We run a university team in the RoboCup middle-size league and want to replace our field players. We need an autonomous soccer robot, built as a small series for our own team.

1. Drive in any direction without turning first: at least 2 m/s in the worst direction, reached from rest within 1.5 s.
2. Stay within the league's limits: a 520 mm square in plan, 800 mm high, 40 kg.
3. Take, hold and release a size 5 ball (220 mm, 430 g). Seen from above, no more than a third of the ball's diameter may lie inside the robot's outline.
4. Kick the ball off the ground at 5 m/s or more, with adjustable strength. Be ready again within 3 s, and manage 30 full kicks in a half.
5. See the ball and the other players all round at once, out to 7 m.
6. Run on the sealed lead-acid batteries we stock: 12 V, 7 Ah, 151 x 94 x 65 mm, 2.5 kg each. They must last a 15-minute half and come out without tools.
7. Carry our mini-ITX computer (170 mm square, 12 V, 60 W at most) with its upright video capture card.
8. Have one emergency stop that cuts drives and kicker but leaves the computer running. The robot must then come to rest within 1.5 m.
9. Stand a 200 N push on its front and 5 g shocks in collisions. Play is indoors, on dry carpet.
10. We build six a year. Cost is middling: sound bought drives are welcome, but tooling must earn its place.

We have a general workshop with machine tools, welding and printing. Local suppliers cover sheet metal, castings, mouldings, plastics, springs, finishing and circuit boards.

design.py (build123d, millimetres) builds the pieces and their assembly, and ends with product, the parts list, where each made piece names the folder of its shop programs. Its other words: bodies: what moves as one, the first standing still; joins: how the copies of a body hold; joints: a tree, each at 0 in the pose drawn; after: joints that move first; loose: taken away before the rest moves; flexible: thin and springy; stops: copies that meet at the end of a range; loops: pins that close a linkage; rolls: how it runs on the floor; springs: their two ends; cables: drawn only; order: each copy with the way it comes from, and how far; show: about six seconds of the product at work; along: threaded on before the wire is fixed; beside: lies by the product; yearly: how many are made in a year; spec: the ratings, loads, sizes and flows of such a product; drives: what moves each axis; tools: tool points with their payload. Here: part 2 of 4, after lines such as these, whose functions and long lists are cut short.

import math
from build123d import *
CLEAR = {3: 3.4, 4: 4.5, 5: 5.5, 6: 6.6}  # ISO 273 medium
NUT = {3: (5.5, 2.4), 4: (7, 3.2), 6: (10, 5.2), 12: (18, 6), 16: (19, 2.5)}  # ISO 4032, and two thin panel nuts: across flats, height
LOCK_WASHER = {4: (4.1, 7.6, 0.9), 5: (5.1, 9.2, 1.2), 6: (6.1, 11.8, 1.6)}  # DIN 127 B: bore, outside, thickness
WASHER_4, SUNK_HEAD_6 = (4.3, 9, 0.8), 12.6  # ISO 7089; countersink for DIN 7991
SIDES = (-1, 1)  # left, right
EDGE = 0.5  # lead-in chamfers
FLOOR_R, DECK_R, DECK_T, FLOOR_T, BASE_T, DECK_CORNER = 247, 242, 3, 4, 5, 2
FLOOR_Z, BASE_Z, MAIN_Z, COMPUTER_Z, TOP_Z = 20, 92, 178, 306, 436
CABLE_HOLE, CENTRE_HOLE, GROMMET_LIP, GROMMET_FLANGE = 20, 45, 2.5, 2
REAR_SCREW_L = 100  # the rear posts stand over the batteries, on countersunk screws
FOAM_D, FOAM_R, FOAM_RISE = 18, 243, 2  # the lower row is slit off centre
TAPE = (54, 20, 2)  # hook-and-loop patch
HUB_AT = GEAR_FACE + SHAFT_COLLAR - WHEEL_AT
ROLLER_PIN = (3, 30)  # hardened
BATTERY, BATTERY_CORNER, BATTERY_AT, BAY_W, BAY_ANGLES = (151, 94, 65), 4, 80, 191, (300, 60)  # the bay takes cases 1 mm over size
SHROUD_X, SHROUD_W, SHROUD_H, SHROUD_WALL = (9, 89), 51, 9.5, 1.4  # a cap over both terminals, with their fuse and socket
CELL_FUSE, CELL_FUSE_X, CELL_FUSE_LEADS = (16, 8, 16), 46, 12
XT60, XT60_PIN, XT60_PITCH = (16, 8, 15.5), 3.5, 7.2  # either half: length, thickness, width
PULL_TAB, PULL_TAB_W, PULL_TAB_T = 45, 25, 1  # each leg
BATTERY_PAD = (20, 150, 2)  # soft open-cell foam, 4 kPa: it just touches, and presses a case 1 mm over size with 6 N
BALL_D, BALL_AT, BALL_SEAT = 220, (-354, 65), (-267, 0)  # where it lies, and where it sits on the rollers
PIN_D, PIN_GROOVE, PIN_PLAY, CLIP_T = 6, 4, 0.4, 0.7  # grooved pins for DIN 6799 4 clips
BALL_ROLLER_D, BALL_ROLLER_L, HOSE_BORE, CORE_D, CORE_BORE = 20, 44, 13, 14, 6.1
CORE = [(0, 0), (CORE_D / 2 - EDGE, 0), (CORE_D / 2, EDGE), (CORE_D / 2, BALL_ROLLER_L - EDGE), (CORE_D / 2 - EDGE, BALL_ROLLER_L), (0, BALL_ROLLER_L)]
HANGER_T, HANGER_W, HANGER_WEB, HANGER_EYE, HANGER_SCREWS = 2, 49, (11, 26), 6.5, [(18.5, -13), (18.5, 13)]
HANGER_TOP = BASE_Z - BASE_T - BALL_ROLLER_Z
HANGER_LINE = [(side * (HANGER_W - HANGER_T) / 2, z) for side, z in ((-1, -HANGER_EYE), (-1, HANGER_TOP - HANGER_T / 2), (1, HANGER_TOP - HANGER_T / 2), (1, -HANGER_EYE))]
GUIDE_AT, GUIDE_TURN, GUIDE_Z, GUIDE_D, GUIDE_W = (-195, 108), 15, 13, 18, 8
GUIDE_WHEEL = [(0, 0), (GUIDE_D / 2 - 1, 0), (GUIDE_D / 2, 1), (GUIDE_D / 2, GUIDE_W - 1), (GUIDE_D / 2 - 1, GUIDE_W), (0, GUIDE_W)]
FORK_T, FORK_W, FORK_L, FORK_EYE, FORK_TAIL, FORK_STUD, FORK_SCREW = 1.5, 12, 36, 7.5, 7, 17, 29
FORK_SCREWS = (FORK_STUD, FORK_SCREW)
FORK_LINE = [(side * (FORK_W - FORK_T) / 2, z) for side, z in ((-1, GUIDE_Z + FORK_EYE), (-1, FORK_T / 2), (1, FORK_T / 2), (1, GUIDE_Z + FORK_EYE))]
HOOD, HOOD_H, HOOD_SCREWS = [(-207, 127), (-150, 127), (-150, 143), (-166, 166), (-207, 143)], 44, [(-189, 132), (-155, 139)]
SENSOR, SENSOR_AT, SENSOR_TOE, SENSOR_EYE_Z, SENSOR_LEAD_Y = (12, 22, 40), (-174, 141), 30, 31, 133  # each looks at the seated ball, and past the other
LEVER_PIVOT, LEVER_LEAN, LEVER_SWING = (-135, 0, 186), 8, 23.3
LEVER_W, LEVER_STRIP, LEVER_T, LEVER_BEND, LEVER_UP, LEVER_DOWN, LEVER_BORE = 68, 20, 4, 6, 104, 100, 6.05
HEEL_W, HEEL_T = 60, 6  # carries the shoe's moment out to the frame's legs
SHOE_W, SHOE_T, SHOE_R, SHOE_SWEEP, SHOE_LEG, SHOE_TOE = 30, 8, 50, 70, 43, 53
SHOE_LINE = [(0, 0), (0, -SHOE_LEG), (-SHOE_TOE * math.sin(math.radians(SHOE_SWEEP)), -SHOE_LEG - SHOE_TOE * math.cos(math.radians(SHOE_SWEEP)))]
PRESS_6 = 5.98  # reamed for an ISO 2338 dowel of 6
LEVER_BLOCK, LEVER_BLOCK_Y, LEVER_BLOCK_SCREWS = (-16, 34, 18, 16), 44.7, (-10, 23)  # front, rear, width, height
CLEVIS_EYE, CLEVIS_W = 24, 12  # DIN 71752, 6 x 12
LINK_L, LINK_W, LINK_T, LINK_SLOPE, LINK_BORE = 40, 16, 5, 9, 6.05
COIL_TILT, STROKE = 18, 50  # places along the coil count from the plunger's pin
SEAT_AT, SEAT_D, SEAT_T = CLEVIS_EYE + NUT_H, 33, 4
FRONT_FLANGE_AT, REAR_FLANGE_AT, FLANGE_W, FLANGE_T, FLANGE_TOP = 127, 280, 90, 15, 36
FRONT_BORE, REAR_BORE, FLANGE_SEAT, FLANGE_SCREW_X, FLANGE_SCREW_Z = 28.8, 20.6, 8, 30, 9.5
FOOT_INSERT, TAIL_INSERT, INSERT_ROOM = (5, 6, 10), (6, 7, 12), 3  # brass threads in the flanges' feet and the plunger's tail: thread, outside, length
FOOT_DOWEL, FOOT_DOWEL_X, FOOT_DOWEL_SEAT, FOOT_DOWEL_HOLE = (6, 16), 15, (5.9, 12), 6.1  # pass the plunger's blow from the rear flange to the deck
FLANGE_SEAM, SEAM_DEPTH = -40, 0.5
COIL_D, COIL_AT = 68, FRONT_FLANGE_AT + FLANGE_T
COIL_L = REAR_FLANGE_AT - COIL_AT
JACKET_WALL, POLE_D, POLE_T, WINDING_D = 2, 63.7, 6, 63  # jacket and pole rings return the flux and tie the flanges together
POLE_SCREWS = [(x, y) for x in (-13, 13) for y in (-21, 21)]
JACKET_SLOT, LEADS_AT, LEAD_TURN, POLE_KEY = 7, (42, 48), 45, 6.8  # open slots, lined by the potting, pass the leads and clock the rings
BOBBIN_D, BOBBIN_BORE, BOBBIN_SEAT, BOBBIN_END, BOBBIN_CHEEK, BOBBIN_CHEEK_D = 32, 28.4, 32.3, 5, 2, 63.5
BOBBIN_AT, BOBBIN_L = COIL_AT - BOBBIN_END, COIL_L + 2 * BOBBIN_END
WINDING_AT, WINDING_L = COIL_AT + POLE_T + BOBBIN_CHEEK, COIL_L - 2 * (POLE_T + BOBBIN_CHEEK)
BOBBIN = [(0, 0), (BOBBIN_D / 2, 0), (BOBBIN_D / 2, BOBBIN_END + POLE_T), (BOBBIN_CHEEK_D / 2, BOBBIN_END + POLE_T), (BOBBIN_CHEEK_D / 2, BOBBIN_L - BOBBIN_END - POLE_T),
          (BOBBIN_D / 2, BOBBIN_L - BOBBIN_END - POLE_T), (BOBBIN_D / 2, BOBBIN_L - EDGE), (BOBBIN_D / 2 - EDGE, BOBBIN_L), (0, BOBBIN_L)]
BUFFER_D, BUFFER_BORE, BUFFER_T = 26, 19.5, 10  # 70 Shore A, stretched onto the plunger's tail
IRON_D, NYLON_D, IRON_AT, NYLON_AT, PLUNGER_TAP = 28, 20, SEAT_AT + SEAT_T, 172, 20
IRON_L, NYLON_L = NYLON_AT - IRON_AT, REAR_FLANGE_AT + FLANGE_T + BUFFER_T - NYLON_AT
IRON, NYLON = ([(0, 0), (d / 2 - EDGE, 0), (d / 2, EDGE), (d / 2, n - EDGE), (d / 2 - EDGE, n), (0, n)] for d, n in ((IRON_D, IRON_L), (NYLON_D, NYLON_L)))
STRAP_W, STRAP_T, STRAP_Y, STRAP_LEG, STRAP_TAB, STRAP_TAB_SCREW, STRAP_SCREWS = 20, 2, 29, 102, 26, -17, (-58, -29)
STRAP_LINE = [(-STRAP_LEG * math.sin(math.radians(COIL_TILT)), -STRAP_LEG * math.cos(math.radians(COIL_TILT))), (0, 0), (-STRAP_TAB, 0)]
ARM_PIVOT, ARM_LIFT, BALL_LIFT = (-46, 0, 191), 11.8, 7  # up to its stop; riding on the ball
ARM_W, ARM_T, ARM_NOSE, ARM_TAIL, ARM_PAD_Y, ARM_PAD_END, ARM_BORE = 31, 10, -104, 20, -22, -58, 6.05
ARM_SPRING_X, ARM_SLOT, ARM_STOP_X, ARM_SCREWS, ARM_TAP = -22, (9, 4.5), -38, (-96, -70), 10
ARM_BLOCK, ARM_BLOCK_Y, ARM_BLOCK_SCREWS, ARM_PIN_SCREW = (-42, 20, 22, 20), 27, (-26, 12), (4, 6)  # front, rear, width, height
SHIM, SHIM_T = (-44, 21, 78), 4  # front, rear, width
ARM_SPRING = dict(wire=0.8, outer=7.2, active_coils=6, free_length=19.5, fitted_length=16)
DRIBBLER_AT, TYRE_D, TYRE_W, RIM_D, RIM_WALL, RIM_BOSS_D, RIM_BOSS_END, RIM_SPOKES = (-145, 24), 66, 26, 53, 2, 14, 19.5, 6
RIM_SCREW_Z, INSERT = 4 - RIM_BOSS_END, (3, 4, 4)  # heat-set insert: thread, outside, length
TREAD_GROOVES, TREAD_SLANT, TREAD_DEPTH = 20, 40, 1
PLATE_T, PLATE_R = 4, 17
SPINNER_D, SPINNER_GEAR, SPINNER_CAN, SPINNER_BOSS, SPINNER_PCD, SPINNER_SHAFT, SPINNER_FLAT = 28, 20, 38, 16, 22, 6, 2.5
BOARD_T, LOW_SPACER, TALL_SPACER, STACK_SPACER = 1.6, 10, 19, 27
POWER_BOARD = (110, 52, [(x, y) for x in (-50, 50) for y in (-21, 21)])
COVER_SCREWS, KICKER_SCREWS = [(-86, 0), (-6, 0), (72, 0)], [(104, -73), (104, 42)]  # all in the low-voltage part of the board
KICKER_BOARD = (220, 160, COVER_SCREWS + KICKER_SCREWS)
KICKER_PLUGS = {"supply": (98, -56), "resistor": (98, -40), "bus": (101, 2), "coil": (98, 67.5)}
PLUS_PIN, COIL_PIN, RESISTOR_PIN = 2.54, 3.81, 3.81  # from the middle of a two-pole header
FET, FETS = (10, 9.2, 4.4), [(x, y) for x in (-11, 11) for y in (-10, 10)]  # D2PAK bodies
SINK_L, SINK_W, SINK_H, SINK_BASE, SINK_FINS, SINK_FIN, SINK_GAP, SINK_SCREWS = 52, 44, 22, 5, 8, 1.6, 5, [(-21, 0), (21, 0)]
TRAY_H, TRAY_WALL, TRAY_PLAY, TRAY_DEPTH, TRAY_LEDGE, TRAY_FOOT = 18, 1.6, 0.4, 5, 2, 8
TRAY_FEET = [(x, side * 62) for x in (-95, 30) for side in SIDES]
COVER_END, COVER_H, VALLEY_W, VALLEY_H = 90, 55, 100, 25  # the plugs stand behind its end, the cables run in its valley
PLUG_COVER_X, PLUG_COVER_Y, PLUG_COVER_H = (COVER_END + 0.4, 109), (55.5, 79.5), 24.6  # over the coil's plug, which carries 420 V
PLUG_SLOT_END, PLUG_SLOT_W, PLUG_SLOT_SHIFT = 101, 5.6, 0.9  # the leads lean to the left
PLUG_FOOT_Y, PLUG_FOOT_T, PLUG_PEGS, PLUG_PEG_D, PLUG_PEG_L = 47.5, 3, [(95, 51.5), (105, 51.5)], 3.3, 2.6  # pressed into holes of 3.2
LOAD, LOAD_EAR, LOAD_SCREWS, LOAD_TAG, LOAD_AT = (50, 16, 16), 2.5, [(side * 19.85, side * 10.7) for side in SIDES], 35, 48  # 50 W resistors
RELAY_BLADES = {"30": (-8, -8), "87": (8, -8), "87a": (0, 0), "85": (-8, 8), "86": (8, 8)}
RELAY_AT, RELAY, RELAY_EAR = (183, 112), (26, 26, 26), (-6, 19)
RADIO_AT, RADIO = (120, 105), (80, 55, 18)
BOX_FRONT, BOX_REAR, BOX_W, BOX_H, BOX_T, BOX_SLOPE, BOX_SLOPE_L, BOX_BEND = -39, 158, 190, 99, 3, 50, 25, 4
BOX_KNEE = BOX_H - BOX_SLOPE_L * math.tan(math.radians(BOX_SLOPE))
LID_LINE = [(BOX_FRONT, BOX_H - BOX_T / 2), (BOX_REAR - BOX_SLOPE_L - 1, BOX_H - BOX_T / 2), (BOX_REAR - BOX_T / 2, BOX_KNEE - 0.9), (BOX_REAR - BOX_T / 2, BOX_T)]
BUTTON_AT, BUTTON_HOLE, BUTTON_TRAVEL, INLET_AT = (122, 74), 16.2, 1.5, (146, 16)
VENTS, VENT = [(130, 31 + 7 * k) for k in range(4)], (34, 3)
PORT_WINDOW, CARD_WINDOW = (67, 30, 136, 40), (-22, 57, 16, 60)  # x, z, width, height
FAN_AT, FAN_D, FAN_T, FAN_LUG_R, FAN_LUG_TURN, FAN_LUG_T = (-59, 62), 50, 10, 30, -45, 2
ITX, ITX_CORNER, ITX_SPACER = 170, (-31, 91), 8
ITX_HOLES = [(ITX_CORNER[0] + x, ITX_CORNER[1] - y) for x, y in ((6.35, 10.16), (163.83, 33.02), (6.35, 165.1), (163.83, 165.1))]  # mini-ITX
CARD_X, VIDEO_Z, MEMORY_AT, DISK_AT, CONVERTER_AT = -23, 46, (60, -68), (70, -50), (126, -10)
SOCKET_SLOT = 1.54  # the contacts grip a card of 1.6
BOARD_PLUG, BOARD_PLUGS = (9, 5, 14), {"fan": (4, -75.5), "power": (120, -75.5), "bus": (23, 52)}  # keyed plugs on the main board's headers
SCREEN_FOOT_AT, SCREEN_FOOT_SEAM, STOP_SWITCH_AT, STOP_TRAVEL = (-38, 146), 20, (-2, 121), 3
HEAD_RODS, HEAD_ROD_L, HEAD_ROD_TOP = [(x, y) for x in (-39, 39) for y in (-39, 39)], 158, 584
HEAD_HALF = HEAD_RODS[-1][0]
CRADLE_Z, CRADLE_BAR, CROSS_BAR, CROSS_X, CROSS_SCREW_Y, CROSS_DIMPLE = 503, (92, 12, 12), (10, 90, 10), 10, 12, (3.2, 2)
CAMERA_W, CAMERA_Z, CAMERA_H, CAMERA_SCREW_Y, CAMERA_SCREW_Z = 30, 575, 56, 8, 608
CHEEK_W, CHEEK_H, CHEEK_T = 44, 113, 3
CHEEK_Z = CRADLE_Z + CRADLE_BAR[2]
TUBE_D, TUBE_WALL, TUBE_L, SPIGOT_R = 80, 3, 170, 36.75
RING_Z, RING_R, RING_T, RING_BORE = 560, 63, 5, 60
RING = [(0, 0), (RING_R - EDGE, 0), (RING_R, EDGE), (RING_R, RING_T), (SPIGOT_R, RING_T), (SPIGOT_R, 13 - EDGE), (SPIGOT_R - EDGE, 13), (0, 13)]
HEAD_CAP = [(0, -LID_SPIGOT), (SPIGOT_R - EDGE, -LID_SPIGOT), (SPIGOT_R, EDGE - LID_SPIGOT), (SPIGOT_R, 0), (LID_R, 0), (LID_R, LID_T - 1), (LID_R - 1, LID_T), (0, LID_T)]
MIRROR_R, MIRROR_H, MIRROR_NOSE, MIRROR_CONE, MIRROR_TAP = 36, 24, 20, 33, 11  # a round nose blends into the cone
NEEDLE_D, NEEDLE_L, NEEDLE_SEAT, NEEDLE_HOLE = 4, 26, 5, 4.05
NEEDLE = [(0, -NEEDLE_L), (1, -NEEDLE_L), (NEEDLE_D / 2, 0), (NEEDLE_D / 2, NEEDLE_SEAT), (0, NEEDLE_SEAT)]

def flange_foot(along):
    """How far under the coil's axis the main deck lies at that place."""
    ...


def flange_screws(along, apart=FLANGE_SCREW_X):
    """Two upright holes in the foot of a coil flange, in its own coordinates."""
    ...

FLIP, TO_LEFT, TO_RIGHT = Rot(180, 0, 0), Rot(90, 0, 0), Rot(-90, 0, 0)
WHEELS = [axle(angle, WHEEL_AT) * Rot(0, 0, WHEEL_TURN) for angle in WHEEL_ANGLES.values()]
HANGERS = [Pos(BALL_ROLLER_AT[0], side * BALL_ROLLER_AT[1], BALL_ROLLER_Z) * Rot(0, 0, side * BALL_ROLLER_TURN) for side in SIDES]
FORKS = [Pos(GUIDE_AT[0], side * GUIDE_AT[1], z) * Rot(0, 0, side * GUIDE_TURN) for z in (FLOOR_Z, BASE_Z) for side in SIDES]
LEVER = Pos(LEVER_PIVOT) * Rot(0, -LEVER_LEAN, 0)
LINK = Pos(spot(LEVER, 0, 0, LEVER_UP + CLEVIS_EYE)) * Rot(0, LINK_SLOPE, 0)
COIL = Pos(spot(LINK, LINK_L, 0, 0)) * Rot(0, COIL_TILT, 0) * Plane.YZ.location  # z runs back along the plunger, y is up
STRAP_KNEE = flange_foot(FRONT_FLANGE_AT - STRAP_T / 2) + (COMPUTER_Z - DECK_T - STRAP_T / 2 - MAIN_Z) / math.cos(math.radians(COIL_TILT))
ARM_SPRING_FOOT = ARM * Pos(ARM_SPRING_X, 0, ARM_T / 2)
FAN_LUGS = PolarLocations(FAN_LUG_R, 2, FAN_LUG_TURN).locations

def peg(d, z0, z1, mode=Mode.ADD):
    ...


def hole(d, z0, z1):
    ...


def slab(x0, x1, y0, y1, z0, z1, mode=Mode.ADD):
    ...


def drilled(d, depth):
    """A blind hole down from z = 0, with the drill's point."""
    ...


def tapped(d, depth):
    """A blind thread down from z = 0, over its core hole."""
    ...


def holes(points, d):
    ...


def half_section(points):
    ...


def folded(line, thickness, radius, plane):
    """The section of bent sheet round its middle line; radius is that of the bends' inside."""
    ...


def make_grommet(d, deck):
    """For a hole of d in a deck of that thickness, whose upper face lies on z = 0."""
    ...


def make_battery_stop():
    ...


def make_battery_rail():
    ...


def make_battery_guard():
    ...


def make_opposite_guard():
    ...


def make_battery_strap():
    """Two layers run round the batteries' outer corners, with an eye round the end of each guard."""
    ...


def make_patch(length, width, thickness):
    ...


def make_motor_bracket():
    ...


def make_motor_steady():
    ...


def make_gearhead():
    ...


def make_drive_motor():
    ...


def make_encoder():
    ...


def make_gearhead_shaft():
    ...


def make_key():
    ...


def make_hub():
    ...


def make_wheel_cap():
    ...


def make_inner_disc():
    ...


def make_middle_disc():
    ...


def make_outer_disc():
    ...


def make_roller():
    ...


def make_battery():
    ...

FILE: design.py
def make_terminal_cap():
    """Open toward the battery. The socket looks out of its end, the fuse draws out of its side."""
    (start, finish), half, fit = SHROUD_X, SHROUD_W / 2, 0.1
    with BuildPart() as cap:
        slab(start, finish, 0, SHROUD_H, -half, half)
        fillet(cap.edges().filter_by(Axis.Z).group_by(Axis.Y)[-1], 2)
        slab(start + SHROUD_WALL, finish - XT60[0] / 2, 0, XT60[1], SHROUD_WALL - half, half - SHROUD_WALL, Mode.SUBTRACT)
        slab(finish - XT60[0], finish, 0, XT60[1], -XT60[2] / 2 - fit, XT60[2] / 2 + fit, Mode.SUBTRACT)
        slab(CELL_FUSE_X - CELL_FUSE[0] / 2 - fit, CELL_FUSE_X + CELL_FUSE[0] / 2 + fit, 0, CELL_FUSE[1], -half, 0, Mode.SUBTRACT)
    return cap.part


def make_battery_fuse():
    length, thickness, height = CELL_FUSE
    with BuildPart() as holder:
        slab(-length / 2, length / 2, 0, thickness, 4, height)
        slab(-5.5, 5.5, thickness / 2 - 1.9, thickness / 2 + 1.9, 0, 4)  # head of the mini blade fuse
    return holder.part


def make_battery_socket():
    """XT60, with its mouth on x = 0."""
    length, thickness, width = XT60
    with BuildPart() as half:
        slab(-length, 0, 0, thickness, -width / 2, width / 2)
        with Locations(*[Pos(0, thickness / 2, side * XT60_PITCH / 2) * Rot(0, 90, 0) for side in SIDES]):
            hole(XT60_PIN, -length / 2, 0)
    return half.part


def make_battery_plug():
    length, thickness, width = XT60
    with BuildPart() as half:
        slab(0, length, 0.3, thickness, -width / 2, width / 2)
        with Locations(*[Pos(0, thickness / 2, side * XT60_PITCH / 2) * Rot(0, 90, 0) for side in SIDES]):
            peg(XT60_PIN, 1 - length / 2, 0)
    return half.part


def make_pull_tab():
    """One leg sticks to the terminals' face; the other lies round the corner, under the strap."""
    x, y = BATTERY[0] + PULL_TAB_T / 2, PULL_TAB_T / 2
    section = folded([(x - PULL_TAB, y), (x, y), (x, y - PULL_TAB)], PULL_TAB_T, BATTERY_CORNER, Plane.XY)
    with BuildPart() as tab:
        extrude(section, amount=PULL_TAB_W / 2, both=True)
    return tab.part


# Ball pocket

def make_roller_hanger():
    section = folded(HANGER_LINE, HANGER_T, HANGER_T, Plane.YZ)
    (front, rear), knee = HANGER_WEB, HANGER_TOP - 2 * HANGER_T - EDGE
    with BuildPart() as hanger:
        extrude(section, amount=rear, both=True)
        with BuildSketch(Plane.XZ):
            Circle(HANGER_EYE)
            Polygon((0, -HANGER_EYE), (front, -HANGER_EYE), (rear, 0), (rear, HANGER_TOP), (front, HANGER_TOP), (front, knee), (0, knee), align=None)
            holes([(0, 0)], CORE_BORE + 0.1)
        extrude(amount=HANGER_W, both=True, mode=Mode.INTERSECT)
        with Locations(*HANGER_SCREWS):
            hole(CLEAR[4], 0, HANGER_TOP)
    return hanger.part


def make_roller_core():
    section = half_section(CORE)
    with BuildPart() as core:
        revolve(section, Axis.Z)
        Hole(CORE_BORE / 2)
    return core.part


def make_ring(bore, outside, length):
    with BuildPart() as ring:
        peg(outside, 0, length)
        hole(bore, 0, length)
    return ring.part


def make_insert(thread, outside, length):
    return make_ring(thread, outside, -length)


def make_spring(wire, outer, fitted_length, **_):
    return make_ring(outer - 2 * wire, outer, fitted_length)


def make_guide_fork():
    section = folded(FORK_LINE, FORK_T, FORK_T, Plane.YZ)
    with BuildPart() as fork:
        extrude(section, amount=FORK_L, both=True)
        with BuildSketch(Plane.XZ):
            with Locations((0, GUIDE_Z)):
                Circle(FORK_EYE)
            with BuildLine():
                Polyline((-FORK_EYE, GUIDE_Z), (-FORK_EYE, 0), (FORK_L, 0), (FORK_L, FORK_TAIL), (FORK_SCREWS[0], FORK_TAIL + 2), (4.5, GUIDE_Z + 6), close=True)
            make_face()
            holes([(0, GUIDE_Z)], CORE_BORE + 0.1)
        extrude(amount=FORK_W, both=True, mode=Mode.INTERSECT)
        with Locations(*[(x, 0) for x in FORK_SCREWS]):
            hole(CLEAR[3], 0, FORK_T)
    return fork.part


def make_guide_wheel():
    section = half_section(GUIDE_WHEEL)
    with BuildPart() as wheel:
        revolve(section, Axis.Z)
        Hole(CORE_BORE / 2)
    return wheel.part


def make_right_hood():
    (width, depth, height), (x, y) = SENSOR, SENSOR_AT
    with BuildPart() as hood:
        with BuildSketch() as outline:
            Polygon(*HOOD, align=None)
            fillet(outline.vertices(), 2)
        extrude(amount=HOOD_H)
        with BuildSketch():
            Circle(DECK_R + FOAM_D)
            Circle(FOAM_R - FOAM_D / 2, mode=Mode.SUBTRACT)
        extrude(amount=FOAM_D / 2 + FOAM_RISE, mode=Mode.SUBTRACT)  # room for the bumper
        with Locations(Pos(x, y) * Rot(0, 0, -SENSOR_TOE)):
            slab(-width / 2 - 0.2, width / 2 + 0.2, -depth / 2 - 0.2, depth / 2 + 0.2, 0, height + 0.2, Mode.SUBTRACT)
            with Locations(Pos(0, 0, SENSOR_EYE_Z) * TO_LEFT):
                hole(9, 0, depth)
        slab(x, HOOD[1][0], SENSOR_LEAD_Y - 2.5, SENSOR_LEAD_Y + 2.5, 0, 7, Mode.SUBTRACT)  # way for the lead
        with Locations(*HOOD_SCREWS):
            hole(2.3, 0, 11)
    return hood.part


def make_left_hood():
    right = make_right_hood()
    with BuildPart() as hood:
        add(right)
        mirror(about=Plane.XZ, mode=Mode.REPLACE)
    return hood.part


def make_ball_sensor():
    width, depth, height = SENSOR
    with BuildPart() as sensor:
        slab(-width / 2, width / 2, -depth / 2, depth / 2, 0, height)
        with Locations(Pos(0, -depth / 2, SENSOR_EYE_Z) * TO_LEFT):
            hole(7, 0, -0.5)  # lens
    return sensor.part


def make_ball():
    """A size 5 ball, with the seams of its 32 panels."""
    phi, radius = (1 + math.sqrt(5)) / 2, BALL_D / 2
    seeds = {(a * x, b * y, c * z) for x, y, z in ((0, 1, 3 * phi), (1, 2 + phi, 2 * phi), (phi, 2, 2 * phi + 1)) for a in SIDES for b in SIDES for c in SIDES}
    corners = [Vector(seed[k:] + seed[:k]) for seed in sorted(seeds) for k in range(3)]
    seams = [Plane(origin=(0, 0, 0), x_dir=p, z_dir=p.cross(q)).location for k, p in enumerate(corners) for q in corners[:k] if (p - q).length < 2.1]
    with BuildPart() as seam:
        with BuildSketch(Plane.XZ.rotated((0, 0, 0.6))):
            Polygon((radius - 1, 0), (radius + 1, -1.6), (radius + 1, 1.6), align=None)
        revolve(axis=Axis.Z, revolution_arc=22)
    with BuildPart() as ball:
        Sphere(radius, rotation=(17, 29, 11))
        with Locations(*seams):
            add(seam.part, mode=Mode.SUBTRACT)
    return ball.part


# Kicker

def make_lever_frame():
    with BuildPart() as frame:
        with BuildSketch(Plane.YZ):
            with Locations((0, (LEVER_UP - LEVER_DOWN) / 2)):
                RectangleRounded(LEVER_W, LEVER_UP + LEVER_DOWN, LEVER_BEND + LEVER_T)
                RectangleRounded(LEVER_W - 2 * LEVER_T, LEVER_UP + LEVER_DOWN - 2 * LEVER_T, LEVER_BEND, mode=Mode.SUBTRACT)
            with Locations((0, -LEVER_DOWN)):
                Rectangle(EDGE, 4 * LEVER_T, mode=Mode.SUBTRACT)  # the strip's ends meet over the heel
        extrude(amount=LEVER_STRIP / 2, both=True)
        with Locations(TO_LEFT):
            hole(LEVER_BORE, -LEVER_W, LEVER_W)
        hole(CLEAR[6], 0, LEVER_UP)
    return frame.part


def make_heel():
    with BuildPart() as heel:
        slab(-LEVER_STRIP / 2, LEVER_STRIP / 2, -HEEL_W / 2, HEEL_W / 2, 0, HEEL_T)
    return heel.part


def make_shoe():
    section = folded(SHOE_LINE, SHOE_T, SHOE_R - SHOE_T / 2, Plane.XZ)
    with BuildPart() as shoe:
        extrude(section, amount=SHOE_W / 2, both=True)
    return shoe.part


def make_pivot_block(sizes, screws, pivot, bore):
    front, rear, width, height = sizes
    with BuildPart() as block:
        slab(front, rear, -width / 2, width / 2, 0, height)
        with Locations(Pos(0, 0, pivot) * TO_LEFT):
            Hole(bore / 2)
        with Locations(*[(x, 0) for x in screws]):
            hole(5, 0, height)
    return block.part


def make_lever_block():
    return make_pivot_block(LEVER_BLOCK, LEVER_BLOCK_SCREWS, LEVER_PIVOT[2] - MAIN_Z, PRESS_6)


def make_link():
    with BuildPart() as link:
        with BuildSketch():
            with Locations((LINK_L / 2, 0)):
                SlotCenterToCenter(LINK_L, LINK_W)
            holes([(0, 0), (LINK_L, 0)], LINK_BORE)
        extrude(amount=LINK_T)
    return link.part


def make_clevis():
    """DIN 71752 fork head 6 x 12: the pin lies along y through the origin, the M6 thread toward -z."""
    with BuildPart() as clevis:
        slab(-CLEVIS_W / 2, CLEVIS_W / 2, -CLEVIS_W / 2, CLEVIS_W / 2, -15, 7)
        fillet(clevis.edges().filter_by(Axis.Y).group_by(Axis.Z)[-1], 5)
        peg(10, -CLEVIS_EYE, -15)
        slab(-CLEVIS_W, CLEVIS_W, -3, 3, -12, 7, Mode.SUBTRACT)
        hole(6, -CLEVIS_EYE, -12)
        with Locations(TO_LEFT):
            Hole(PIN_D / 2)
    return clevis.part


def make_flange(along, bore, seat):
    """A coil flange; seat: the two ends of the bobbin's recess."""
    with BuildPart() as flange:
        with BuildSketch(Plane.YZ):
            Polygon((flange_foot(along), 0), (FLANGE_TOP, 0), (FLANGE_TOP, FLANGE_T), (flange_foot(along + FLANGE_T), FLANGE_T), align=None)
        extrude(amount=FLANGE_W / 2, both=True)
        hole(bore, 0, FLANGE_T)
        hole(BOBBIN_SEAT, *seat)
        with Locations(*POLE_SCREWS):
            hole(CLEAR[4], 0, FLANGE_T)
        with Locations(*flange_screws(along)):
            drilled(FOOT_INSERT[1], FOOT_INSERT[2] + INSERT_ROOM)
    return flange.part


def make_front_flange():
    blank = make_flange(FRONT_FLANGE_AT, FRONT_BORE, (FLANGE_T - FLANGE_SEAT, FLANGE_T))
    with BuildPart() as flange:
        add(blank)
        with Locations(*[(side * STRAP_Y, y) for side in SIDES for y in STRAP_SCREWS]):
            hole(4, 0, FLANGE_T)
        with BuildSketch(Plane.YZ):
            Polygon((FLANGE_SEAM - SEAM_DEPTH, 0), (FLANGE_SEAM + SEAM_DEPTH, 0), (FLANGE_SEAM, SEAM_DEPTH), align=None)
        extrude(amount=FLANGE_W / 2, both=True, mode=Mode.SUBTRACT)
    return flange.part


def make_rear_flange():
    blank = make_flange(REAR_FLANGE_AT, REAR_BORE, (0, FLANGE_SEAT))
    with BuildPart() as flange:
        add(blank)
        with Locations(*flange_screws(REAR_FLANGE_AT, FOOT_DOWEL_X)):
            drilled(*FOOT_DOWEL_SEAT)
    return flange.part


def make_flange_strap():
    section = folded(STRAP_LINE, STRAP_T, STRAP_T, Plane.XZ)
    with BuildPart() as strap:
        extrude(section, amount=STRAP_W / 2, both=True)
        with Locations(*[Rot(0, COIL_TILT, 0) * Pos(0, 0, y - STRAP_KNEE) * Rot(0, 90, 0) for y in STRAP_SCREWS]):
            hole(CLEAR[4], -STRAP_T, STRAP_T)
        with Locations((STRAP_TAB_SCREW, 0)):
            hole(CLEAR[3], -STRAP_T, STRAP_T)
    return strap.part


def make_bobbin():
    section = half_section(BOBBIN)
    with BuildPart() as bobbin:
        revolve(section, Axis.Z)
        with BuildSketch(Plane.XY.offset(WINDING_AT - BOBBIN_AT)):
            Circle(BOBBIN_CHEEK_D)
            holes([(0, 0)], BOBBIN_D)
        extrude(amount=WINDING_L, mode=Mode.SUBTRACT)
        Hole(BOBBIN_BORE / 2)
    return bobbin.part


def make_winding():
    return make_ring(BOBBIN_D, WINDING_D, WINDING_L)


def make_pole_ring():
    with BuildPart() as ring:
        with BuildSketch():
            Circle(POLE_D / 2)
            Rectangle(POLE_KEY, COIL_D / 2 - 0.3, rotation=LEAD_TURN, align=(Align.CENTER, Align.MIN))
            holes([(0, 0)], BOBBIN_SEAT)
            holes(POLE_SCREWS, 4)
        extrude(amount=POLE_T)
    return ring.part


def make_coil_jacket():
    with BuildPart() as jacket:
        peg(COIL_D, 0, COIL_L)
        Hole(COIL_D / 2 - JACKET_WALL)
        with BuildSketch(Plane.XZ):
            for z, depth in ((0, LEADS_AT[-1]), (COIL_L, POLE_T)):
                with Locations((0, z)):
                    SlotCenterToCenter(2 * depth, JACKET_SLOT, rotation=90)
        extrude(amount=-COIL_D, mode=Mode.SUBTRACT)
    return jacket.part


def make_iron_plunger():
    section = half_section(IRON)
    with BuildPart() as half:
        revolve(section, Axis.Z)
        with Locations(FLIP):
            tapped(6, PLUNGER_TAP)
        with Locations((0, 0, IRON_L)):
            tapped(8, PLUNGER_TAP)
    return half.part


def make_nylon_plunger():
    section = half_section(NYLON)
    with BuildPart() as half:
        revolve(section, Axis.Z)
        with Locations(FLIP):
            tapped(8, PLUNGER_TAP)
        with Locations((0, 0, NYLON_L)):
            drilled(TAIL_INSERT[1], TAIL_INSERT[2] + INSERT_ROOM)
    return half.part


def make_spring_seat():
    return make_ring(CLEAR[6], SEAT_D, SEAT_T)


def make_buffer():
    return make_ring(BUFFER_BORE, BUFFER_D, BUFFER_T)


# Dribbler

def make_shim():
    front, rear, width = SHIM
    with BuildPart() as shim:
        with BuildSketch():
            with Locations(((front + rear) / 2, 0)):
                RectangleRounded(rear - front, width, 1)
            holes([(x, side * ARM_BLOCK_Y) for x in ARM_BLOCK_SCREWS for side in SIDES], CLEAR[5])
            holes([(ARM_SPRING_X, 0)], CLEAR[4])
        extrude(amount=SHIM_T)
    return shim.part


def make_arm_block():
    """The pin slides in, and a set screw from above holds it."""
    pivot = ARM_PIVOT[2] - MAIN_Z - SHIM_T
    blank = make_pivot_block(ARM_BLOCK, ARM_BLOCK_SCREWS, pivot, ARM_BORE)
    with BuildPart() as block:
        add(blank)
        hole(ARM_PIN_SCREW[0], pivot, ARM_BLOCK[3])
    return block.part


def make_dribbler_arm():
    step = ARM_PAD_END - ARM_PAD_Y - ARM_W / 2
    with BuildPart() as arm:
        with BuildSketch(Plane.XY.offset(-ARM_T / 2)) as outline:
            Polygon((ARM_NOSE, ARM_PAD_Y), (ARM_PAD_END, ARM_PAD_Y), (step + 4, -ARM_W / 2), (ARM_TAIL, -ARM_W / 2), (ARM_TAIL, ARM_W / 2), (ARM_NOSE, ARM_W / 2), align=None)
            fillet(outline.vertices().sort_by_distance((step + 4, -ARM_W / 2, 0))[0], 6)
            with Locations((ARM_SPRING_X, 0)):
                SlotOverall(*ARM_SLOT, mode=Mode.SUBTRACT)
            holes([(ARM_STOP_X, 0)], 4)
        extrude(amount=ARM_T)
        with Locations(TO_LEFT):
            Hole(ARM_BORE / 2)
        with Locations(*[Pos(x, ARM_PAD_Y) * TO_LEFT for x in ARM_SCREWS]):
            tapped(4, ARM_TAP)
    return arm.part

def make_motor_plate():
    (x, y), half = DRIBBLER_AT, ARM_T / 2 + 1
    with BuildPart() as plate:
        with BuildSketch():
            with Locations((x, y)):
                Circle(PLATE_R)
            Polygon((x, y - PLATE_R), (ARM_NOSE - 8, -half), (ARM_PAD_END - 4, -half), (ARM_PAD_END - 4, half), (ARM_NOSE + 12, half), (x + 8, y + 15), align=None)
            holes([(at, 0) for at in ARM_SCREWS], CLEAR[4])
            with Locations((x, y)):
                Circle(SPINNER_BOSS / 2 + 0.1, mode=Mode.SUBTRACT)
                with PolarLocations(SPINNER_PCD / 2, 4, 45):
                    Circle(CLEAR[3] / 2, mode=Mode.SUBTRACT)
        extrude(amount=PLATE_T)
    return plate.part


def make_dribbler_motor():
    end = -SPINNER_GEAR - SPINNER_CAN
    with BuildPart() as motor:
        peg(SPINNER_D, -SPINNER_GEAR, 0)
        chamfer(motor.edges().filter_by(GeomType.CIRCLE), 0.4)
        peg(SPINNER_D - 0.4, end, -SPINNER_GEAR)
        fillet(motor.edges().sort_by(Axis.Z)[0], 1.5)
        peg(SPINNER_BOSS, 0, 2)
        peg(9, end - 2, end)
        hole(SPINNER_SHAFT + 0.1, -5, 2)
        with PolarLocations(SPINNER_PCD / 2, 4, 45):
            hole(3, -5, 0)
        for side in SIDES:
            slab(-1.3, 1.3, side * 9, side * 9.5, end, end - 5)  # solder tags
    return motor.part


def make_dribbler_shaft():
    with BuildPart() as shaft:
        peg(SPINNER_SHAFT, -5, 20)
        chamfer(shaft.edges().sort_by(Axis.Z)[-1], 0.4)
        slab(-SPINNER_SHAFT, -SPINNER_FLAT, -SPINNER_SHAFT, SPINNER_SHAFT, 5, 20, Mode.SUBTRACT)
    return shaft.part


def make_dribbler_rim():
    with BuildPart() as rim:
        peg(RIM_D, -TYRE_W / 2, TYRE_W / 2)
        hole(RIM_D - 2 * RIM_WALL, -TYRE_W / 2, TYRE_W / 2)
        peg(RIM_BOSS_D, -RIM_BOSS_END, TYRE_W / 2 - 2)
        with PolarLocations(0, RIM_SPOKES):
            slab(0, RIM_D / 2 - 1, -2.5, 2.5, 3, TYRE_W / 2 - 2)
        with BuildSketch(Plane.XY.offset(-RIM_BOSS_END)):
            Circle(SPINNER_SHAFT / 2 + 0.15)
            with Locations((-SPINNER_FLAT - 0.15, 0)):
                Rectangle(1, SPINNER_SHAFT, align=(Align.MAX, Align.CENTER), mode=Mode.SUBTRACT)
        extrude(amount=RIM_BOSS_END + TYRE_W, mode=Mode.SUBTRACT)
        with Locations(Pos(0, 0, RIM_SCREW_Z) * Rot(0, -90, 0)):
            hole(3.2, 0, RIM_BOSS_D / 2)
            hole(INSERT[1], RIM_BOSS_D / 2 - INSERT[2], RIM_BOSS_D / 2)
    return rim.part


def make_tyre():
    with BuildPart() as tyre:
        peg(TYRE_D, -TYRE_W / 2, TYRE_W / 2)
        fillet(tyre.edges().filter_by(GeomType.CIRCLE), 4)
        Hole(RIM_D / 2)
        with PolarLocations(TYRE_D / 2, TREAD_GROOVES):
            with Locations(*[Pos(0, 0, side * TYRE_W / 4) * Rot(side * TREAD_SLANT, 0, 0) for side in SIDES]):
                Box(2 * TREAD_DEPTH, TREAD_DEPTH, TYRE_W / 2, mode=Mode.SUBTRACT)  # herringbone tread
    return tyre.part


# Electrics

def make_board(length, width, screws):
    with BuildPart() as board:
        with BuildSketch():
            Rectangle(length, width)
            holes(screws, 3.2)
        extrude(amount=BOARD_T)
    return board.part


def make_power_board():
    return make_board(*POWER_BOARD[:2], POWER_BOARD[2] + SINK_SCREWS)


def make_transistor():
    with BuildPart() as transistor:
        slab(-FET[0] / 2, FET[0] / 2, -FET[1] / 2, FET[1] / 2, 0, FET[2])
    return transistor.part


def sink_section():
    """The heat sink's extrusion, across its fins."""
    pitch = (SINK_W - SINK_FIN) / (SINK_FINS - 1)
    fins = [SINK_W / 2 - k * pitch for k in range(SINK_FINS)]
    teeth = [point for y in fins for point in ((y, SINK_BASE), (y, SINK_H), (y - SINK_FIN, SINK_H), (y - SINK_FIN, SINK_BASE))]
    return [(-SINK_W / 2, 0), (SINK_W / 2, 0), *teeth[1:-1]]


def make_heat_sink():
    with BuildPart() as sink:
        with BuildSketch(Plane.YZ):
            Polygon(*sink_section(), align=None)
        extrude(amount=SINK_L / 2, both=True)
        with Locations(*SINK_SCREWS):
            hole(3, 0, SINK_BASE)
    return sink.part


def make_kicker_tray():
    """Closes the board's solder side; z = 0 is the board's underside."""
    length, width, screws = KICKER_BOARD
    rim = TRAY_PLAY + TRAY_WALL
    with BuildPart() as tray:
        slab(-length / 2 - rim, length / 2 + rim, -width / 2 - rim, width / 2 + rim, -TRAY_DEPTH, BOARD_T)
        slab(-length / 2 - TRAY_PLAY, length / 2 + TRAY_PLAY, -width / 2 - TRAY_PLAY, width / 2 + TRAY_PLAY, 0, BOARD_T, Mode.SUBTRACT)
        slab(TRAY_LEDGE - length / 2, length / 2 - TRAY_LEDGE, TRAY_LEDGE - width / 2, width / 2 - TRAY_LEDGE, TRAY_WALL - TRAY_DEPTH, 0, Mode.SUBTRACT)
        with Locations(*TRAY_FEET):
            peg(TRAY_FOOT, -TRAY_H, -TRAY_DEPTH)
        with Locations(*screws):
            peg(TRAY_FOOT, -TRAY_H, 0)
            Hole(CLEAR[3] / 2)
    return tray.part


def make_kicker_cover():
    """Two galleries over the capacitors, with a valley between them; z = 0 is the board's upper face."""
    front, half = -KICKER_BOARD[0] / 2 - TRAY_PLAY - TRAY_WALL, KICKER_BOARD[1] / 2 + TRAY_PLAY + TRAY_WALL
    with BuildPart() as cover:
        for inset, mode in ((0, Mode.ADD), (TRAY_WALL, Mode.SUBTRACT)):
            with BuildSketch(Plane.YZ.offset(front + inset), mode=Mode.PRIVATE) as section:
                Rectangle(2 * (half - inset), COVER_H - inset, align=(Align.CENTER, Align.MIN))
                with Locations((0, VALLEY_H - inset)):
                    Rectangle(VALLEY_W + 2 * inset, COVER_H, align=(Align.CENTER, Align.MIN), mode=Mode.SUBTRACT)
                fillet(section.vertices().group_by(Axis.Y)[-1], 2 * TRAY_WALL - inset)
            extrude(Plane.YZ.offset(front + inset) * section.sketch_local, amount=COVER_END - front - 2 * inset, mode=mode)
        with Locations(*COVER_SCREWS):
            peg(TRAY_FOOT - 1, 0, VALLEY_H)
            Hole(CLEAR[3] / 2)
    return cover.part


def make_plug_cover():
    """Its open front, where the leads slip into their slots, is shut by the kicker cover's end; z = 0 is the board's upper face."""
    (front, rear), (left, right), roof = PLUG_COVER_X, PLUG_COVER_Y, PLUG_COVER_H - TRAY_WALL
    with BuildPart() as cover:
        slab(front, rear, left, right, 0, PLUG_COVER_H)
        slab(front, rear - TRAY_WALL, left + TRAY_WALL, right - TRAY_WALL, 0, roof, Mode.SUBTRACT)
        for side in SIDES:
            y = KICKER_PLUGS["coil"][1] + side * COIL_PIN - PLUG_SLOT_SHIFT
            slab(front, PLUG_SLOT_END, y - PLUG_SLOT_W / 2, y + PLUG_SLOT_W / 2, roof, PLUG_COVER_H, Mode.SUBTRACT)
        slab(front, rear, PLUG_FOOT_Y, left, 0, PLUG_FOOT_T)
        with Locations(*PLUG_PEGS):
            peg(PLUG_PEG_D, -PLUG_PEG_L, 0)
    return cover.part


def make_load_resistor():
    length, width, height = LOAD
    with BuildPart() as resistor:
        slab(-length / 2, length / 2, -width / 2, width / 2, 0, height)
        with Locations(*LOAD_SCREWS):
            slab(-5, 5, -4, 4, 0, LOAD_EAR)
            hole(CLEAR[3], 0, LOAD_EAR)
        with Locations(Pos(0, 0, height / 2) * Rot(0, 90, 0)):
            peg(3, -LOAD_TAG, LOAD_TAG)  # solder tags, sleeved
    return resistor.part


def make_relay():
    length, width, height = RELAY
    with BuildPart() as relay:
        slab(-length / 2, length / 2, -width / 2, width / 2, 0, height)
        with Locations(*RELAY_BLADES.values()):
            slab(-3, 3, -0.4, 0.4, height, height + 9)  # blade terminals
        with Locations(RELAY_EAR):
            slab(-5, 5, -7, 4, 0, 2)
            hole(CLEAR[3], 0, 2)
    return relay.part


def make_radio():
    with BuildPart() as radio:
        with BuildSketch():
            RectangleRounded(*RADIO[:2], 5)
        extrude(amount=RADIO[2])
        fillet(radio.edges().group_by(Axis.Z)[-1], 3)
    return radio.part


def make_stop_knob():
    section = half_section([(0, -3), (4, -3), (4, 3.5), (7, 3.5), (7, 13), (10, 14.5), (10, 18), (0, 18)])
    with BuildPart() as knob:
        revolve(section, Axis.Z)
    return knob.part


def make_stop_switch():
    with BuildPart() as switch:
        peg(17, 0, 4)
        peg(12, -14, 0)  # M12 x 1
        peg(10.6, -24, -14)
        hole(14.2, 3.5 - STOP_TRAVEL, 4)
        hole(8.1, -7, 4)
        for side in SIDES:
            slab(side * 4, side * 4.6, -2, 2, -30, -24)
    return switch.part


# Computer

def make_box_floor():
    with BuildPart() as floor:
        slab(BOX_FRONT, BOX_REAR, BOX_T - BOX_W / 2, BOX_W / 2 - BOX_T, 0, BOX_T)
        with Locations(*ITX_HOLES):
            Hole(CLEAR[3] / 2)
    return floor.part


def box_side():
    Polygon((BOX_FRONT, 0), (BOX_REAR, 0), (BOX_REAR, BOX_KNEE), (BOX_REAR - BOX_SLOPE_L, BOX_H), (BOX_FRONT, BOX_H), align=None)


def make_box_left():
    with BuildPart() as wall:
        with BuildSketch():
            box_side()
            holes([BUTTON_AT], BUTTON_HOLE)
            holes([INLET_AT], 8)
            with Locations(*VENTS):
                SlotOverall(*VENT, mode=Mode.SUBTRACT)
        extrude(amount=BOX_T)
    return wall.part


def make_box_right():
    with BuildPart() as wall:
        with BuildSketch():
            box_side()
            for x, z, width, height in (PORT_WINDOW, CARD_WINDOW):
                with Locations((x, z)):
                    RectangleRounded(width, height, 2, mode=Mode.SUBTRACT)
        extrude(amount=BOX_T)
    return wall.part


def make_box_front():
    with BuildPart() as wall:
        slab(BOX_T - BOX_W / 2, BOX_W / 2 - BOX_T, BOX_T, BOX_H - BOX_T, 0, BOX_T)
        with Locations(FAN_AT):
            Hole(FAN_D / 2 + 0.1)
            with Locations(*FAN_LUGS):
                Hole(CLEAR[3] / 2)
    return wall.part


def make_box_lid():
    section = folded(LID_LINE, BOX_T, BOX_BEND, Plane.XZ)
    with BuildPart() as lid:
        extrude(section, amount=BOX_W / 2 - BOX_T - 0.3, both=True)
    return lid.part


def make_lid_tape():
    with BuildPart() as tape:
        slab(-0.3, 20, -25, 25, -35, 0.3)
        slab(0, 20, -25, 25, -35, 0, Mode.SUBTRACT)
    return tape.part


def make_main_board():
    x, y = ITX_CORNER
    with BuildPart() as board:
        slab(x, x + ITX, y - ITX, y, 0, BOARD_T)
        with Locations(*ITX_HOLES):
            Hole(2)
        with Locations(*[(at, -38) for at in (0, 10, 20)], *[(104, at) for at in (-20, -8, 4, 16, 28)]):
            peg(8, BOARD_T, 13)  # capacitors
    return board.part


def make_board_sockets():
    """PCI, memory, IDE and ATX sockets, each with its slot, joined by two thin strips."""
    with BuildPart() as sockets:
        for (x, y), length, width, height in (((CARD_X, 2), 9, 88, 15), (MEMORY_AT, 140, 7, 7), (DISK_AT, 58, 9, 9), (CONVERTER_AT, 10, 44, 13)):
            with Locations((x, y, BOARD_T)):
                slab(-length / 2, length / 2, -width / 2, width / 2, 0, height)
                if length > width:
                    slab(3 - length / 2, length / 2 - 3, -SOCKET_SLOT / 2, SOCKET_SLOT / 2, 2, height, Mode.SUBTRACT)
                else:
                    slab(-SOCKET_SLOT / 2, SOCKET_SLOT / 2, 3 - width / 2, width / 2 - 3, 2, height, Mode.SUBTRACT)
        slab(CARD_X, CONVERTER_AT[0], -29, -28, BOARD_T, BOARD_T + 1)
        slab(DISK_AT[0], DISK_AT[0] + 1, MEMORY_AT[1], -28, BOARD_T, BOARD_T + 1)
    return sockets.part


def make_board_plug():
    length, width, height = BOARD_PLUG
    with BuildPart() as housing:
        slab(-length / 2, length / 2, -width / 2, width / 2, 0, height)
        slab(-1.5, 1.5, -width / 2, 1 - width / 2, 3, height, Mode.SUBTRACT)  # keyway
    return housing.part


def make_processor_cooler():
    with BuildPart() as cooler:
        slab(-25, 25, -40, 40, 0, 4)
        with GridLocations(6, 1, 9, 1):
            slab(-0.7, 0.7, -40, 40, 4, 24)
        slab(-20, 20, -30, 10, 24, 34)
        with Locations((0, -10)):
            hole(37, 26, 34)
            peg(20, 26, 33)
    return cooler.part


def make_ports():
    with BuildPart() as ports:
        slab(4, 130, ITX_CORNER[1] - 16, ITX_CORNER[1] - 14, 0, 3)
        for x, width, height in ((12, 14, 32), (36, 18, 28), (78, 54, 29), (121, 16, 28)):
            slab(x - width / 2, x + width / 2, ITX_CORNER[1] - 16, ITX_CORNER[1], 0, height)
            for z in (4, height - 11):
                slab(x - width / 2 + 2, x + width / 2 - 2, ITX_CORNER[1] - 2, ITX_CORNER[1], z, z + 7, Mode.SUBTRACT)
    return ports.part


def make_capture_card():
    with BuildPart() as card:
        slab(-BOARD_T / 2, BOARD_T / 2, -39, 43, BOARD_T + 2, 20)
        slab(-BOARD_T / 2, BOARD_T / 2, -30, ITX_CORNER[1] - 1, 19, 78)
        slab(-7, 0, 22, 72, 44, 76)  # tuner
        for y, z, size in ((-10, 34, 22), (-12, 62, 10), (18, 32, 12), (50, 30, 9)):
            slab(-3, 0, y - size / 2, y + size / 2, z - size / 3, z + size / 3)
        with Locations(*[Pos(-3, y, z) * TO_RIGHT for y, z in ((33, 26), (33, 38), (66, 28))]):
            peg(5, -5.5, 5.5)  # capacitors
        slab(-6, 4, ITX_CORNER[1] - 2, ITX_CORNER[1] - 1, 19, VIDEO_Z - 9)  # bracket
        with Locations(Pos(0, 0, VIDEO_Z) * TO_RIGHT):
            peg(8.3, ITX_CORNER[1] - 12, ITX_CORNER[1])  # RCA socket
    return card.part


def make_video_plug():
    with BuildPart() as plug:
        peg(11, -8, 10)
        peg(8, 10, 28)
        with Locations((0, 0, 3), (0, 0, 6.5)):
            Torus(5.5, 0.6, mode=Mode.SUBTRACT)  # grip rings
        hole(8.3, -8, 0)
        slab(-BOARD_T / 2, BOARD_T / 2, -6, 6, -8, 0, Mode.SUBTRACT)
    return plug.part


def make_module(length, height, chips, chip_t):
    """A plug-in card that stands along x in its socket."""
    with BuildPart() as module:
        slab(-length / 2, length / 2, -BOARD_T / 2, BOARD_T / 2, 0, height)
        with GridLocations(length / chips, 1, chips, 1):
            slab(-0.35 * length / chips, 0.35 * length / chips, -chip_t, chip_t, 12, height - 3)
    return module.part


def make_fan_frame():
    with BuildPart() as frame:
        peg(FAN_D, 0, FAN_T)
        hole(FAN_D - 3, 0, FAN_T)
        peg(24, 0, 2)
        with PolarLocations(0, 3, 30):
            slab(0, FAN_D / 2 - 1, -1.5, 1.5, 0, 2)
        peg(3, 2, 8)
        with BuildSketch():
            SlotCenterToCenter(2 * FAN_LUG_R, 8, rotation=FAN_LUG_TURN)
            Circle(FAN_D / 2 + 1)
            Circle(FAN_D / 2 - 1.5, mode=Mode.SUBTRACT)
            holes(FAN_LUGS, CLEAR[3])
        extrude(amount=-FAN_LUG_T)  # rim and lugs
    return frame.part


def make_fan_rotor():
    with BuildPart() as rotor:
        peg(24, 2.4, FAN_T - EDGE)
        with PolarLocations(16.5, 7):
            with Locations(Pos(0, 0, 6) * Rot(35, 0, 0)):
                Box(11.5, 10, 0.8)
        hole(3.1, 2.4, 8.1)
    return rotor.part


def make_button_bezel():
    with BuildPart() as bezel:
        peg(21, 0, 4)
        chamfer(bezel.edges().sort_by(Axis.Z)[-1], 1.5)
        peg(16, -18, 0)  # M16 x 1
        hole(12.1, -4, 4)
        for side in SIDES:
            slab(side * 4, side * 4.6, -1.5, 1.5, -23, -18)  # solder tags
    return bezel.part


def make_button():
    with BuildPart() as button:
        peg(15, 4 + BUTTON_TRAVEL, 9)
        fillet(button.edges().sort_by(Axis.Z)[-1], 3)
        peg(12, -2, 4 + BUTTON_TRAVEL)
    return button.part


def make_screen_foot():
    """The swivel foot of the touch screen: dome, knuckle, neck and slotted head."""
    with BuildPart() as foot:
        peg(44, 0, 46)
        fillet(foot.edges().sort_by(Axis.Z)[-1], 18)
        with Locations((0, 0, SCREEN_FOOT_SEAM)):
            Torus(22, EDGE, mode=Mode.SUBTRACT)
        with Locations(Pos(-10, 0, 34) * TO_LEFT):
            peg(38, -11, 11)
            peg(14, -14, 14)
        with Locations(Pos(-10, 0, 34) * Rot(0, -65, 0)):
            slab(-9, 13, -9, 9, 10, 24)
            slab(-15, 21, -15, 15, 24, 32)
            slab(-15, 21, -4, 4, 29, 32, Mode.SUBTRACT)
        hole(6, 0, 12)
    return foot.part


# Vision head

def make_cradle_bar():
    length, width, height = CRADLE_BAR
    with BuildPart() as bar:
        slab(-length / 2, length / 2, -width / 2, width / 2, 0, height)
        with GridLocations(2 * HEAD_HALF, 1, 2, 1):
            Hole(CLEAR[6] / 2)
        with GridLocations(2 * CROSS_X, 1, 2, 1):
            Hole(CLEAR[4] / 2)
    return bar.part


def make_cross_bar():
    width, length, height = CROSS_BAR
    with BuildPart() as bar:
        slab(-width / 2, width / 2, -length / 2, length / 2, 0, height)
        with GridLocations(1, 2 * HEAD_HALF, 1, 2):
            Hole(2)
        with Locations(*[Pos(0, side * CROSS_SCREW_Y, height / 2) * Rot(0, 90, 0) for side in SIDES]):
            Hole(1.5)
        with Locations(Pos(0, -length / 2, height / 2) * TO_LEFT, Pos(0, length / 2, height / 2) * TO_RIGHT):
            drilled(*CROSS_DIMPLE)
    return bar.part


def make_camera_cheek():
    with BuildPart() as cheek:
        with BuildSketch():
            RectangleRounded(CHEEK_W, CHEEK_H, 1, align=(Align.CENTER, Align.MIN))
            holes([(side * CROSS_SCREW_Y, CROSS_BAR[2] / 2) for side in SIDES], CLEAR[3])
            holes([(side * CAMERA_SCREW_Y, CAMERA_SCREW_Z - CHEEK_Z) for side in SIDES], CLEAR[3])
        extrude(amount=CHEEK_T)
    return cheek.part


def make_camera():
    half = CAMERA_W / 2
    with BuildPart() as camera:
        slab(-half, half, -half, half, 0, CAMERA_H)
        chamfer(camera.edges().group_by(Axis.Z)[-1], 1)
        peg(29, CAMERA_H, CAMERA_H + 3)
        hole(25.4, CAMERA_H - 3, CAMERA_H + 3)  # CS mount, 1 inch by 32
        with Locations(*[Pos(a * half, b * CAMERA_SCREW_Y, CAMERA_SCREW_Z - CAMERA_Z) * Rot(0, a * 90, 0) for a in SIDES for b in SIDES]):
            hole(3, 0, -6)
        with Locations(*[Pos(x, -half, z) * TO_LEFT for x in (-5, 5) for z in (8, 50)]):
            hole(2.6, 0, -2)
        with Locations((0, -7)):
            peg(9.6, -8, 0)  # BNC socket
        with Locations((0, 8)):
            peg(7, -10, 0)  # supply socket
    return camera.part


def make_camera_plug():
    with BuildPart() as plug:
        peg(14, -32, 0)
        chamfer(plug.edges().sort_by(Axis.Z)[0], 1.5)
        hole(9.6, -7, 0)
    return plug.part


def make_lens():
    section = half_section([(0, -4), (12.7, -4), (12.7, 0), (14.5, 0), (14.5, 5), (16, 5), (16, 13), (15.5, 13), (15.5, 40), (13, 40), (12, 37), (0, 38)])
    with BuildPart() as lens:
        revolve(section, Axis.Z)
        peg(33, 13, 21)
        with PolarLocations(16.5, 24):
            slab(-0.5, 0.6, -0.9, 0.9, 13, 21)  # grip of the focus ring
    return lens.part


def make_tube_ring():
    section = half_section(RING)
    with BuildPart() as ring:
        revolve(section, Axis.Z)
        Hole(RING_BORE / 2)
        with Locations(*HEAD_RODS):
            Hole(CLEAR[6] / 2)
    return ring.part


def make_clear_tube():
    return make_ring(TUBE_D - 2 * TUBE_WALL, TUBE_D, TUBE_L)


def make_head_cap():
    section = half_section(HEAD_CAP)
    with BuildPart() as cap:
        revolve(section, Axis.Z)
        Hole(CLEAR[6] / 2)
    return cap.part


def mirror_profile():
    """From the needle's seat: the round nose (its end point carries the radius), the cone and the rim."""
    cone = math.radians(MIRROR_CONE)
    blend = (MIRROR_NOSE * math.sin(cone), MIRROR_NOSE * (1 - math.cos(cone)))
    rim = blend[1] + (MIRROR_R - blend[0]) * math.tan(cone)
    return [(0, 0), (*blend, MIRROR_NOSE), (MIRROR_R, rim), (MIRROR_R, MIRROR_H), (0, MIRROR_H)]


def make_mirror():
    tip, (*blend, nose), *rest = mirror_profile()
    with BuildPart() as reflector:
        with BuildSketch(Plane.XZ):
            with BuildLine():
                RadiusArc(tip, tuple(blend), -nose)
                Polyline(tuple(blend), *rest, tip)
            make_face()
        revolve(axis=Axis.Z)
        with Locations(FLIP):
            drilled(NEEDLE_HOLE, NEEDLE_SEAT)
        with Locations((0, 0, MIRROR_H)):
            tapped(6, MIRROR_TAP)
    return reflector.part


def make_needle():
    section = half_section(NEEDLE)
    with BuildPart() as needle:
        revolve(section, Axis.Z)
    return needle.part


# Standard parts

def socket(across, top, depth):
    with BuildSketch(Plane.XY.offset(top)) as hexagon:
        RegularPolygon(across / 2, 6, major_radius=False)
    extrude(hexagon.sketch, amount=-depth, mode=Mode.SUBTRACT)


def shank(d, length):
    return [(0, -length), (0.38 * d, -length), (d / 2, 0.12 * d - length), (d / 2, 0)]


def make_cap_screw(d, length):
    head = {3: 5.5, 4: 7, 5: 8.5, 6: 10}[d] / 2
    section = half_section([*shank(d, length), (head, 0), (head, 0.9 * d), (0.9 * head, d), (0, d)])
    with BuildPart() as screw:
        revolve(section, Axis.Z)
        socket({3: 2.5, 4: 3, 5: 4, 6: 5}[d], d, 0.55 * d)
    return screw.part


def make_button_screw(d, length):
    head, top = {3: 5.7, 4: 7.6, 5: 9.5, 6: 10.5}[d] / 2, 0.55 * d
    section = half_section([*shank(d, length), (head, 0), (head, 0.15 * top), (0.9 * head, 0.4 * top), (0.42 * head, top), (0, top)])
    with BuildPart() as screw:
        revolve(section, Axis.Z)
        socket({3: 2, 4: 2.5, 5: 3, 6: 4}[d], top, 0.6 * top)
    return screw.part


def make_sunk_screw(length):
    """DIN 7991 M6, with the top of its head on z = 0."""
    section = half_section([*shank(6, length)[:-1], (3, 3 - SUNK_HEAD_6 / 2), (6, 6 - SUNK_HEAD_6 / 2), (6, 0), (0, 0)])
    with BuildPart() as screw:
        revolve(section, Axis.Z)
        socket(4, 0, 2.5)
    return screw.part


def make_tapping_screw(length):
    section = half_section([(0, -length), (0.3, -length), (1.45, 2.3 - length), (1.45, 0), (2.75, 0), (2.75, 1.4), (1.8, 2.4), (0, 2.4)])
    with BuildPart() as screw:
        revolve(section, Axis.Z)
        with PolarLocations(0, 2, 0, 180):
            slab(-1.4, 1.4, -0.35, 0.35, 1, 2.4, Mode.SUBTRACT)
    return screw.part


def make_stud(d, length):
    section = half_section([*shank(d, length), (0, 0)])
    with BuildPart() as stud:
        revolve(section, Axis.Z)
    return stud.part


def make_set_screw(d, length):
    blank = make_stud(d, length)
    with BuildPart() as screw:
        add(blank)
        socket(d / 2, 0, 0.6 * d)
    return screw.part


def make_hexagon(across, height):
    corner, edge = across / math.sqrt(3), 0.12 * min(height, across / 2)
    section = half_section([(0, 0), (across / 2, 0), (corner + 0.01, edge), (corner + 0.01, height - edge), (across / 2, height), (0, height)])
    with BuildPart() as hexagon:
        with BuildSketch():
            RegularPolygon(corner, 6)
        extrude(amount=height)
        revolve(section, Axis.Z, mode=Mode.INTERSECT)
    return hexagon.part


def make_nut(d, height=None):
    blank = make_hexagon(NUT[d][0], height or NUT[d][1])
    with BuildPart() as nut:
        add(blank)
        Hole(d / 2)
    return nut.part


def make_hexagon_bolt(length):
    head, stud = make_hexagon(10, 4), make_stud(6, length)
    with BuildPart() as bolt:
        add(head)
        add(stud)
    return bolt.part


def make_dowel(d, length):
    with BuildPart() as dowel:
        peg(d, 0, length)
        chamfer(dowel.edges().filter_by(GeomType.CIRCLE), d / 10)
    return dowel.part


def make_grooved_pin(grip):
    """A headed pin about its middle, with the groove of its clip."""
    r, groove, end = PIN_D / 2 - 0.02, -grip / 2 - PIN_PLAY, -grip / 2 - 2.5
    section = half_section([(0, end), (r - EDGE, end), (r, end + EDGE), (r, groove - CLIP_T - 0.05), (PIN_GROOVE / 2, groove - CLIP_T - 0.05), (PIN_GROOVE / 2, groove),
                            (r, groove), (r, grip / 2), (4.5, grip / 2), (4.5, grip / 2 + 1), (4, grip / 2 + 1.5), (0, grip / 2 + 1.5)])
    with BuildPart() as pin:
        revolve(section, Axis.Z)
    return pin.part


def make_clip():
    with BuildPart() as clip:
        peg(9, 0, CLIP_T)
        hole(PIN_GROOVE, 0, CLIP_T)
        slab(0, 5, -1.7, 1.7, 0, CLIP_T, Mode.SUBTRACT)
    return clip.part


def at(points, z, turn=Location()):
    return [Pos(x, y, z) * turn for x, y in points]


def laid(patches, z):
    return [Pos(x, y, z) * Rot(0, 0, angle) for x, y, angle in patches]


BALL_ROLLERS = [hanger * TO_LEFT for hanger in HANGERS]
GUIDES = [fork * Pos(0, 0, GUIDE_Z) * turn for fork, turn in zip(FORKS, (TO_LEFT, TO_RIGHT) * 2)]
CLEVIS_PINS = [Pos(LINK.position) * TO_LEFT, Pos(COIL.position) * TO_LEFT]
CLIPS = [pin * Pos(0, 0, -grip / 2 - PIN_PLAY - CLIP_T) * Rot(0, 0, turn)
         for pins, grip, turn in ((BALL_ROLLERS, HANGER_W, 0), (GUIDES, FORK_W, 0), (CLEVIS_PINS, CLEVIS_W, -90)) for pin in pins]
HUBS = [wheel * Pos(0, 0, HUB_AT) * Rot(0, 0, 90) for wheel in WHEELS]
ARM_SPRING_TOP = ARM_SPRING_FOOT * Pos(0, 0, ARM_SPRING["fitted_length"])
PLUNGER_TAIL = COIL * Pos(0, 0, NYLON_AT + NYLON_L)
POLE_WASHERS = [COIL * place for place in at(POLE_SCREWS, FRONT_FLANGE_AT, FLIP) + at(POLE_SCREWS, REAR_FLANGE_AT + FLANGE_T)]
CLEVIS_SEAT = LEVER * Pos(0, 0, LEVER_UP - LEVER_T) * FLIP

if __name__ == "__main__":
    nut6, nut4, nut3, clip, tape = make_nut(6), make_nut(4), make_nut(3), make_clip(), make_patch(*TAPE)
    washer4, lock_washer4, rear_screw = make_ring(*WASHER_4), make_ring(*LOCK_WASHER[4]), make_sunk_screw(REAR_SCREW_L)
    base_grommet, deck_grommet = make_grommet(CABLE_HOLE, BASE_T), make_grommet(CABLE_HOLE, DECK_T)
    gearhead, drive_motor, encoder, gearhead_shaft, key = make_gearhead(), make_drive_motor(), make_encoder(), make_gearhead_shaft(), make_key()
    bracket, steady, hub, wheel_cap, roller, roller_pin = make_motor_bracket(), make_motor_steady(), make_hub(), make_wheel_cap(), make_roller(), make_dowel(*ROLLER_PIN)
    inner_disc, middle_disc, outer_disc, hub_washer = make_inner_disc(), make_middle_disc(), make_outer_disc(), make_ring(4.3, 16, 1.5)
    battery, battery_stop, battery_rail, battery_strap = make_battery(), make_battery_stop(), make_battery_rail(), make_battery_strap()
    battery_guard, opposite_guard, terminal_cap, pull_tab = make_battery_guard(), make_opposite_guard(), make_terminal_cap(), make_pull_tab()
    battery_pad = make_patch(*BATTERY_PAD)
    battery_fuse, battery_socket, battery_plug, load_resistor = make_battery_fuse(), make_battery_socket(), make_battery_plug(), make_load_resistor()
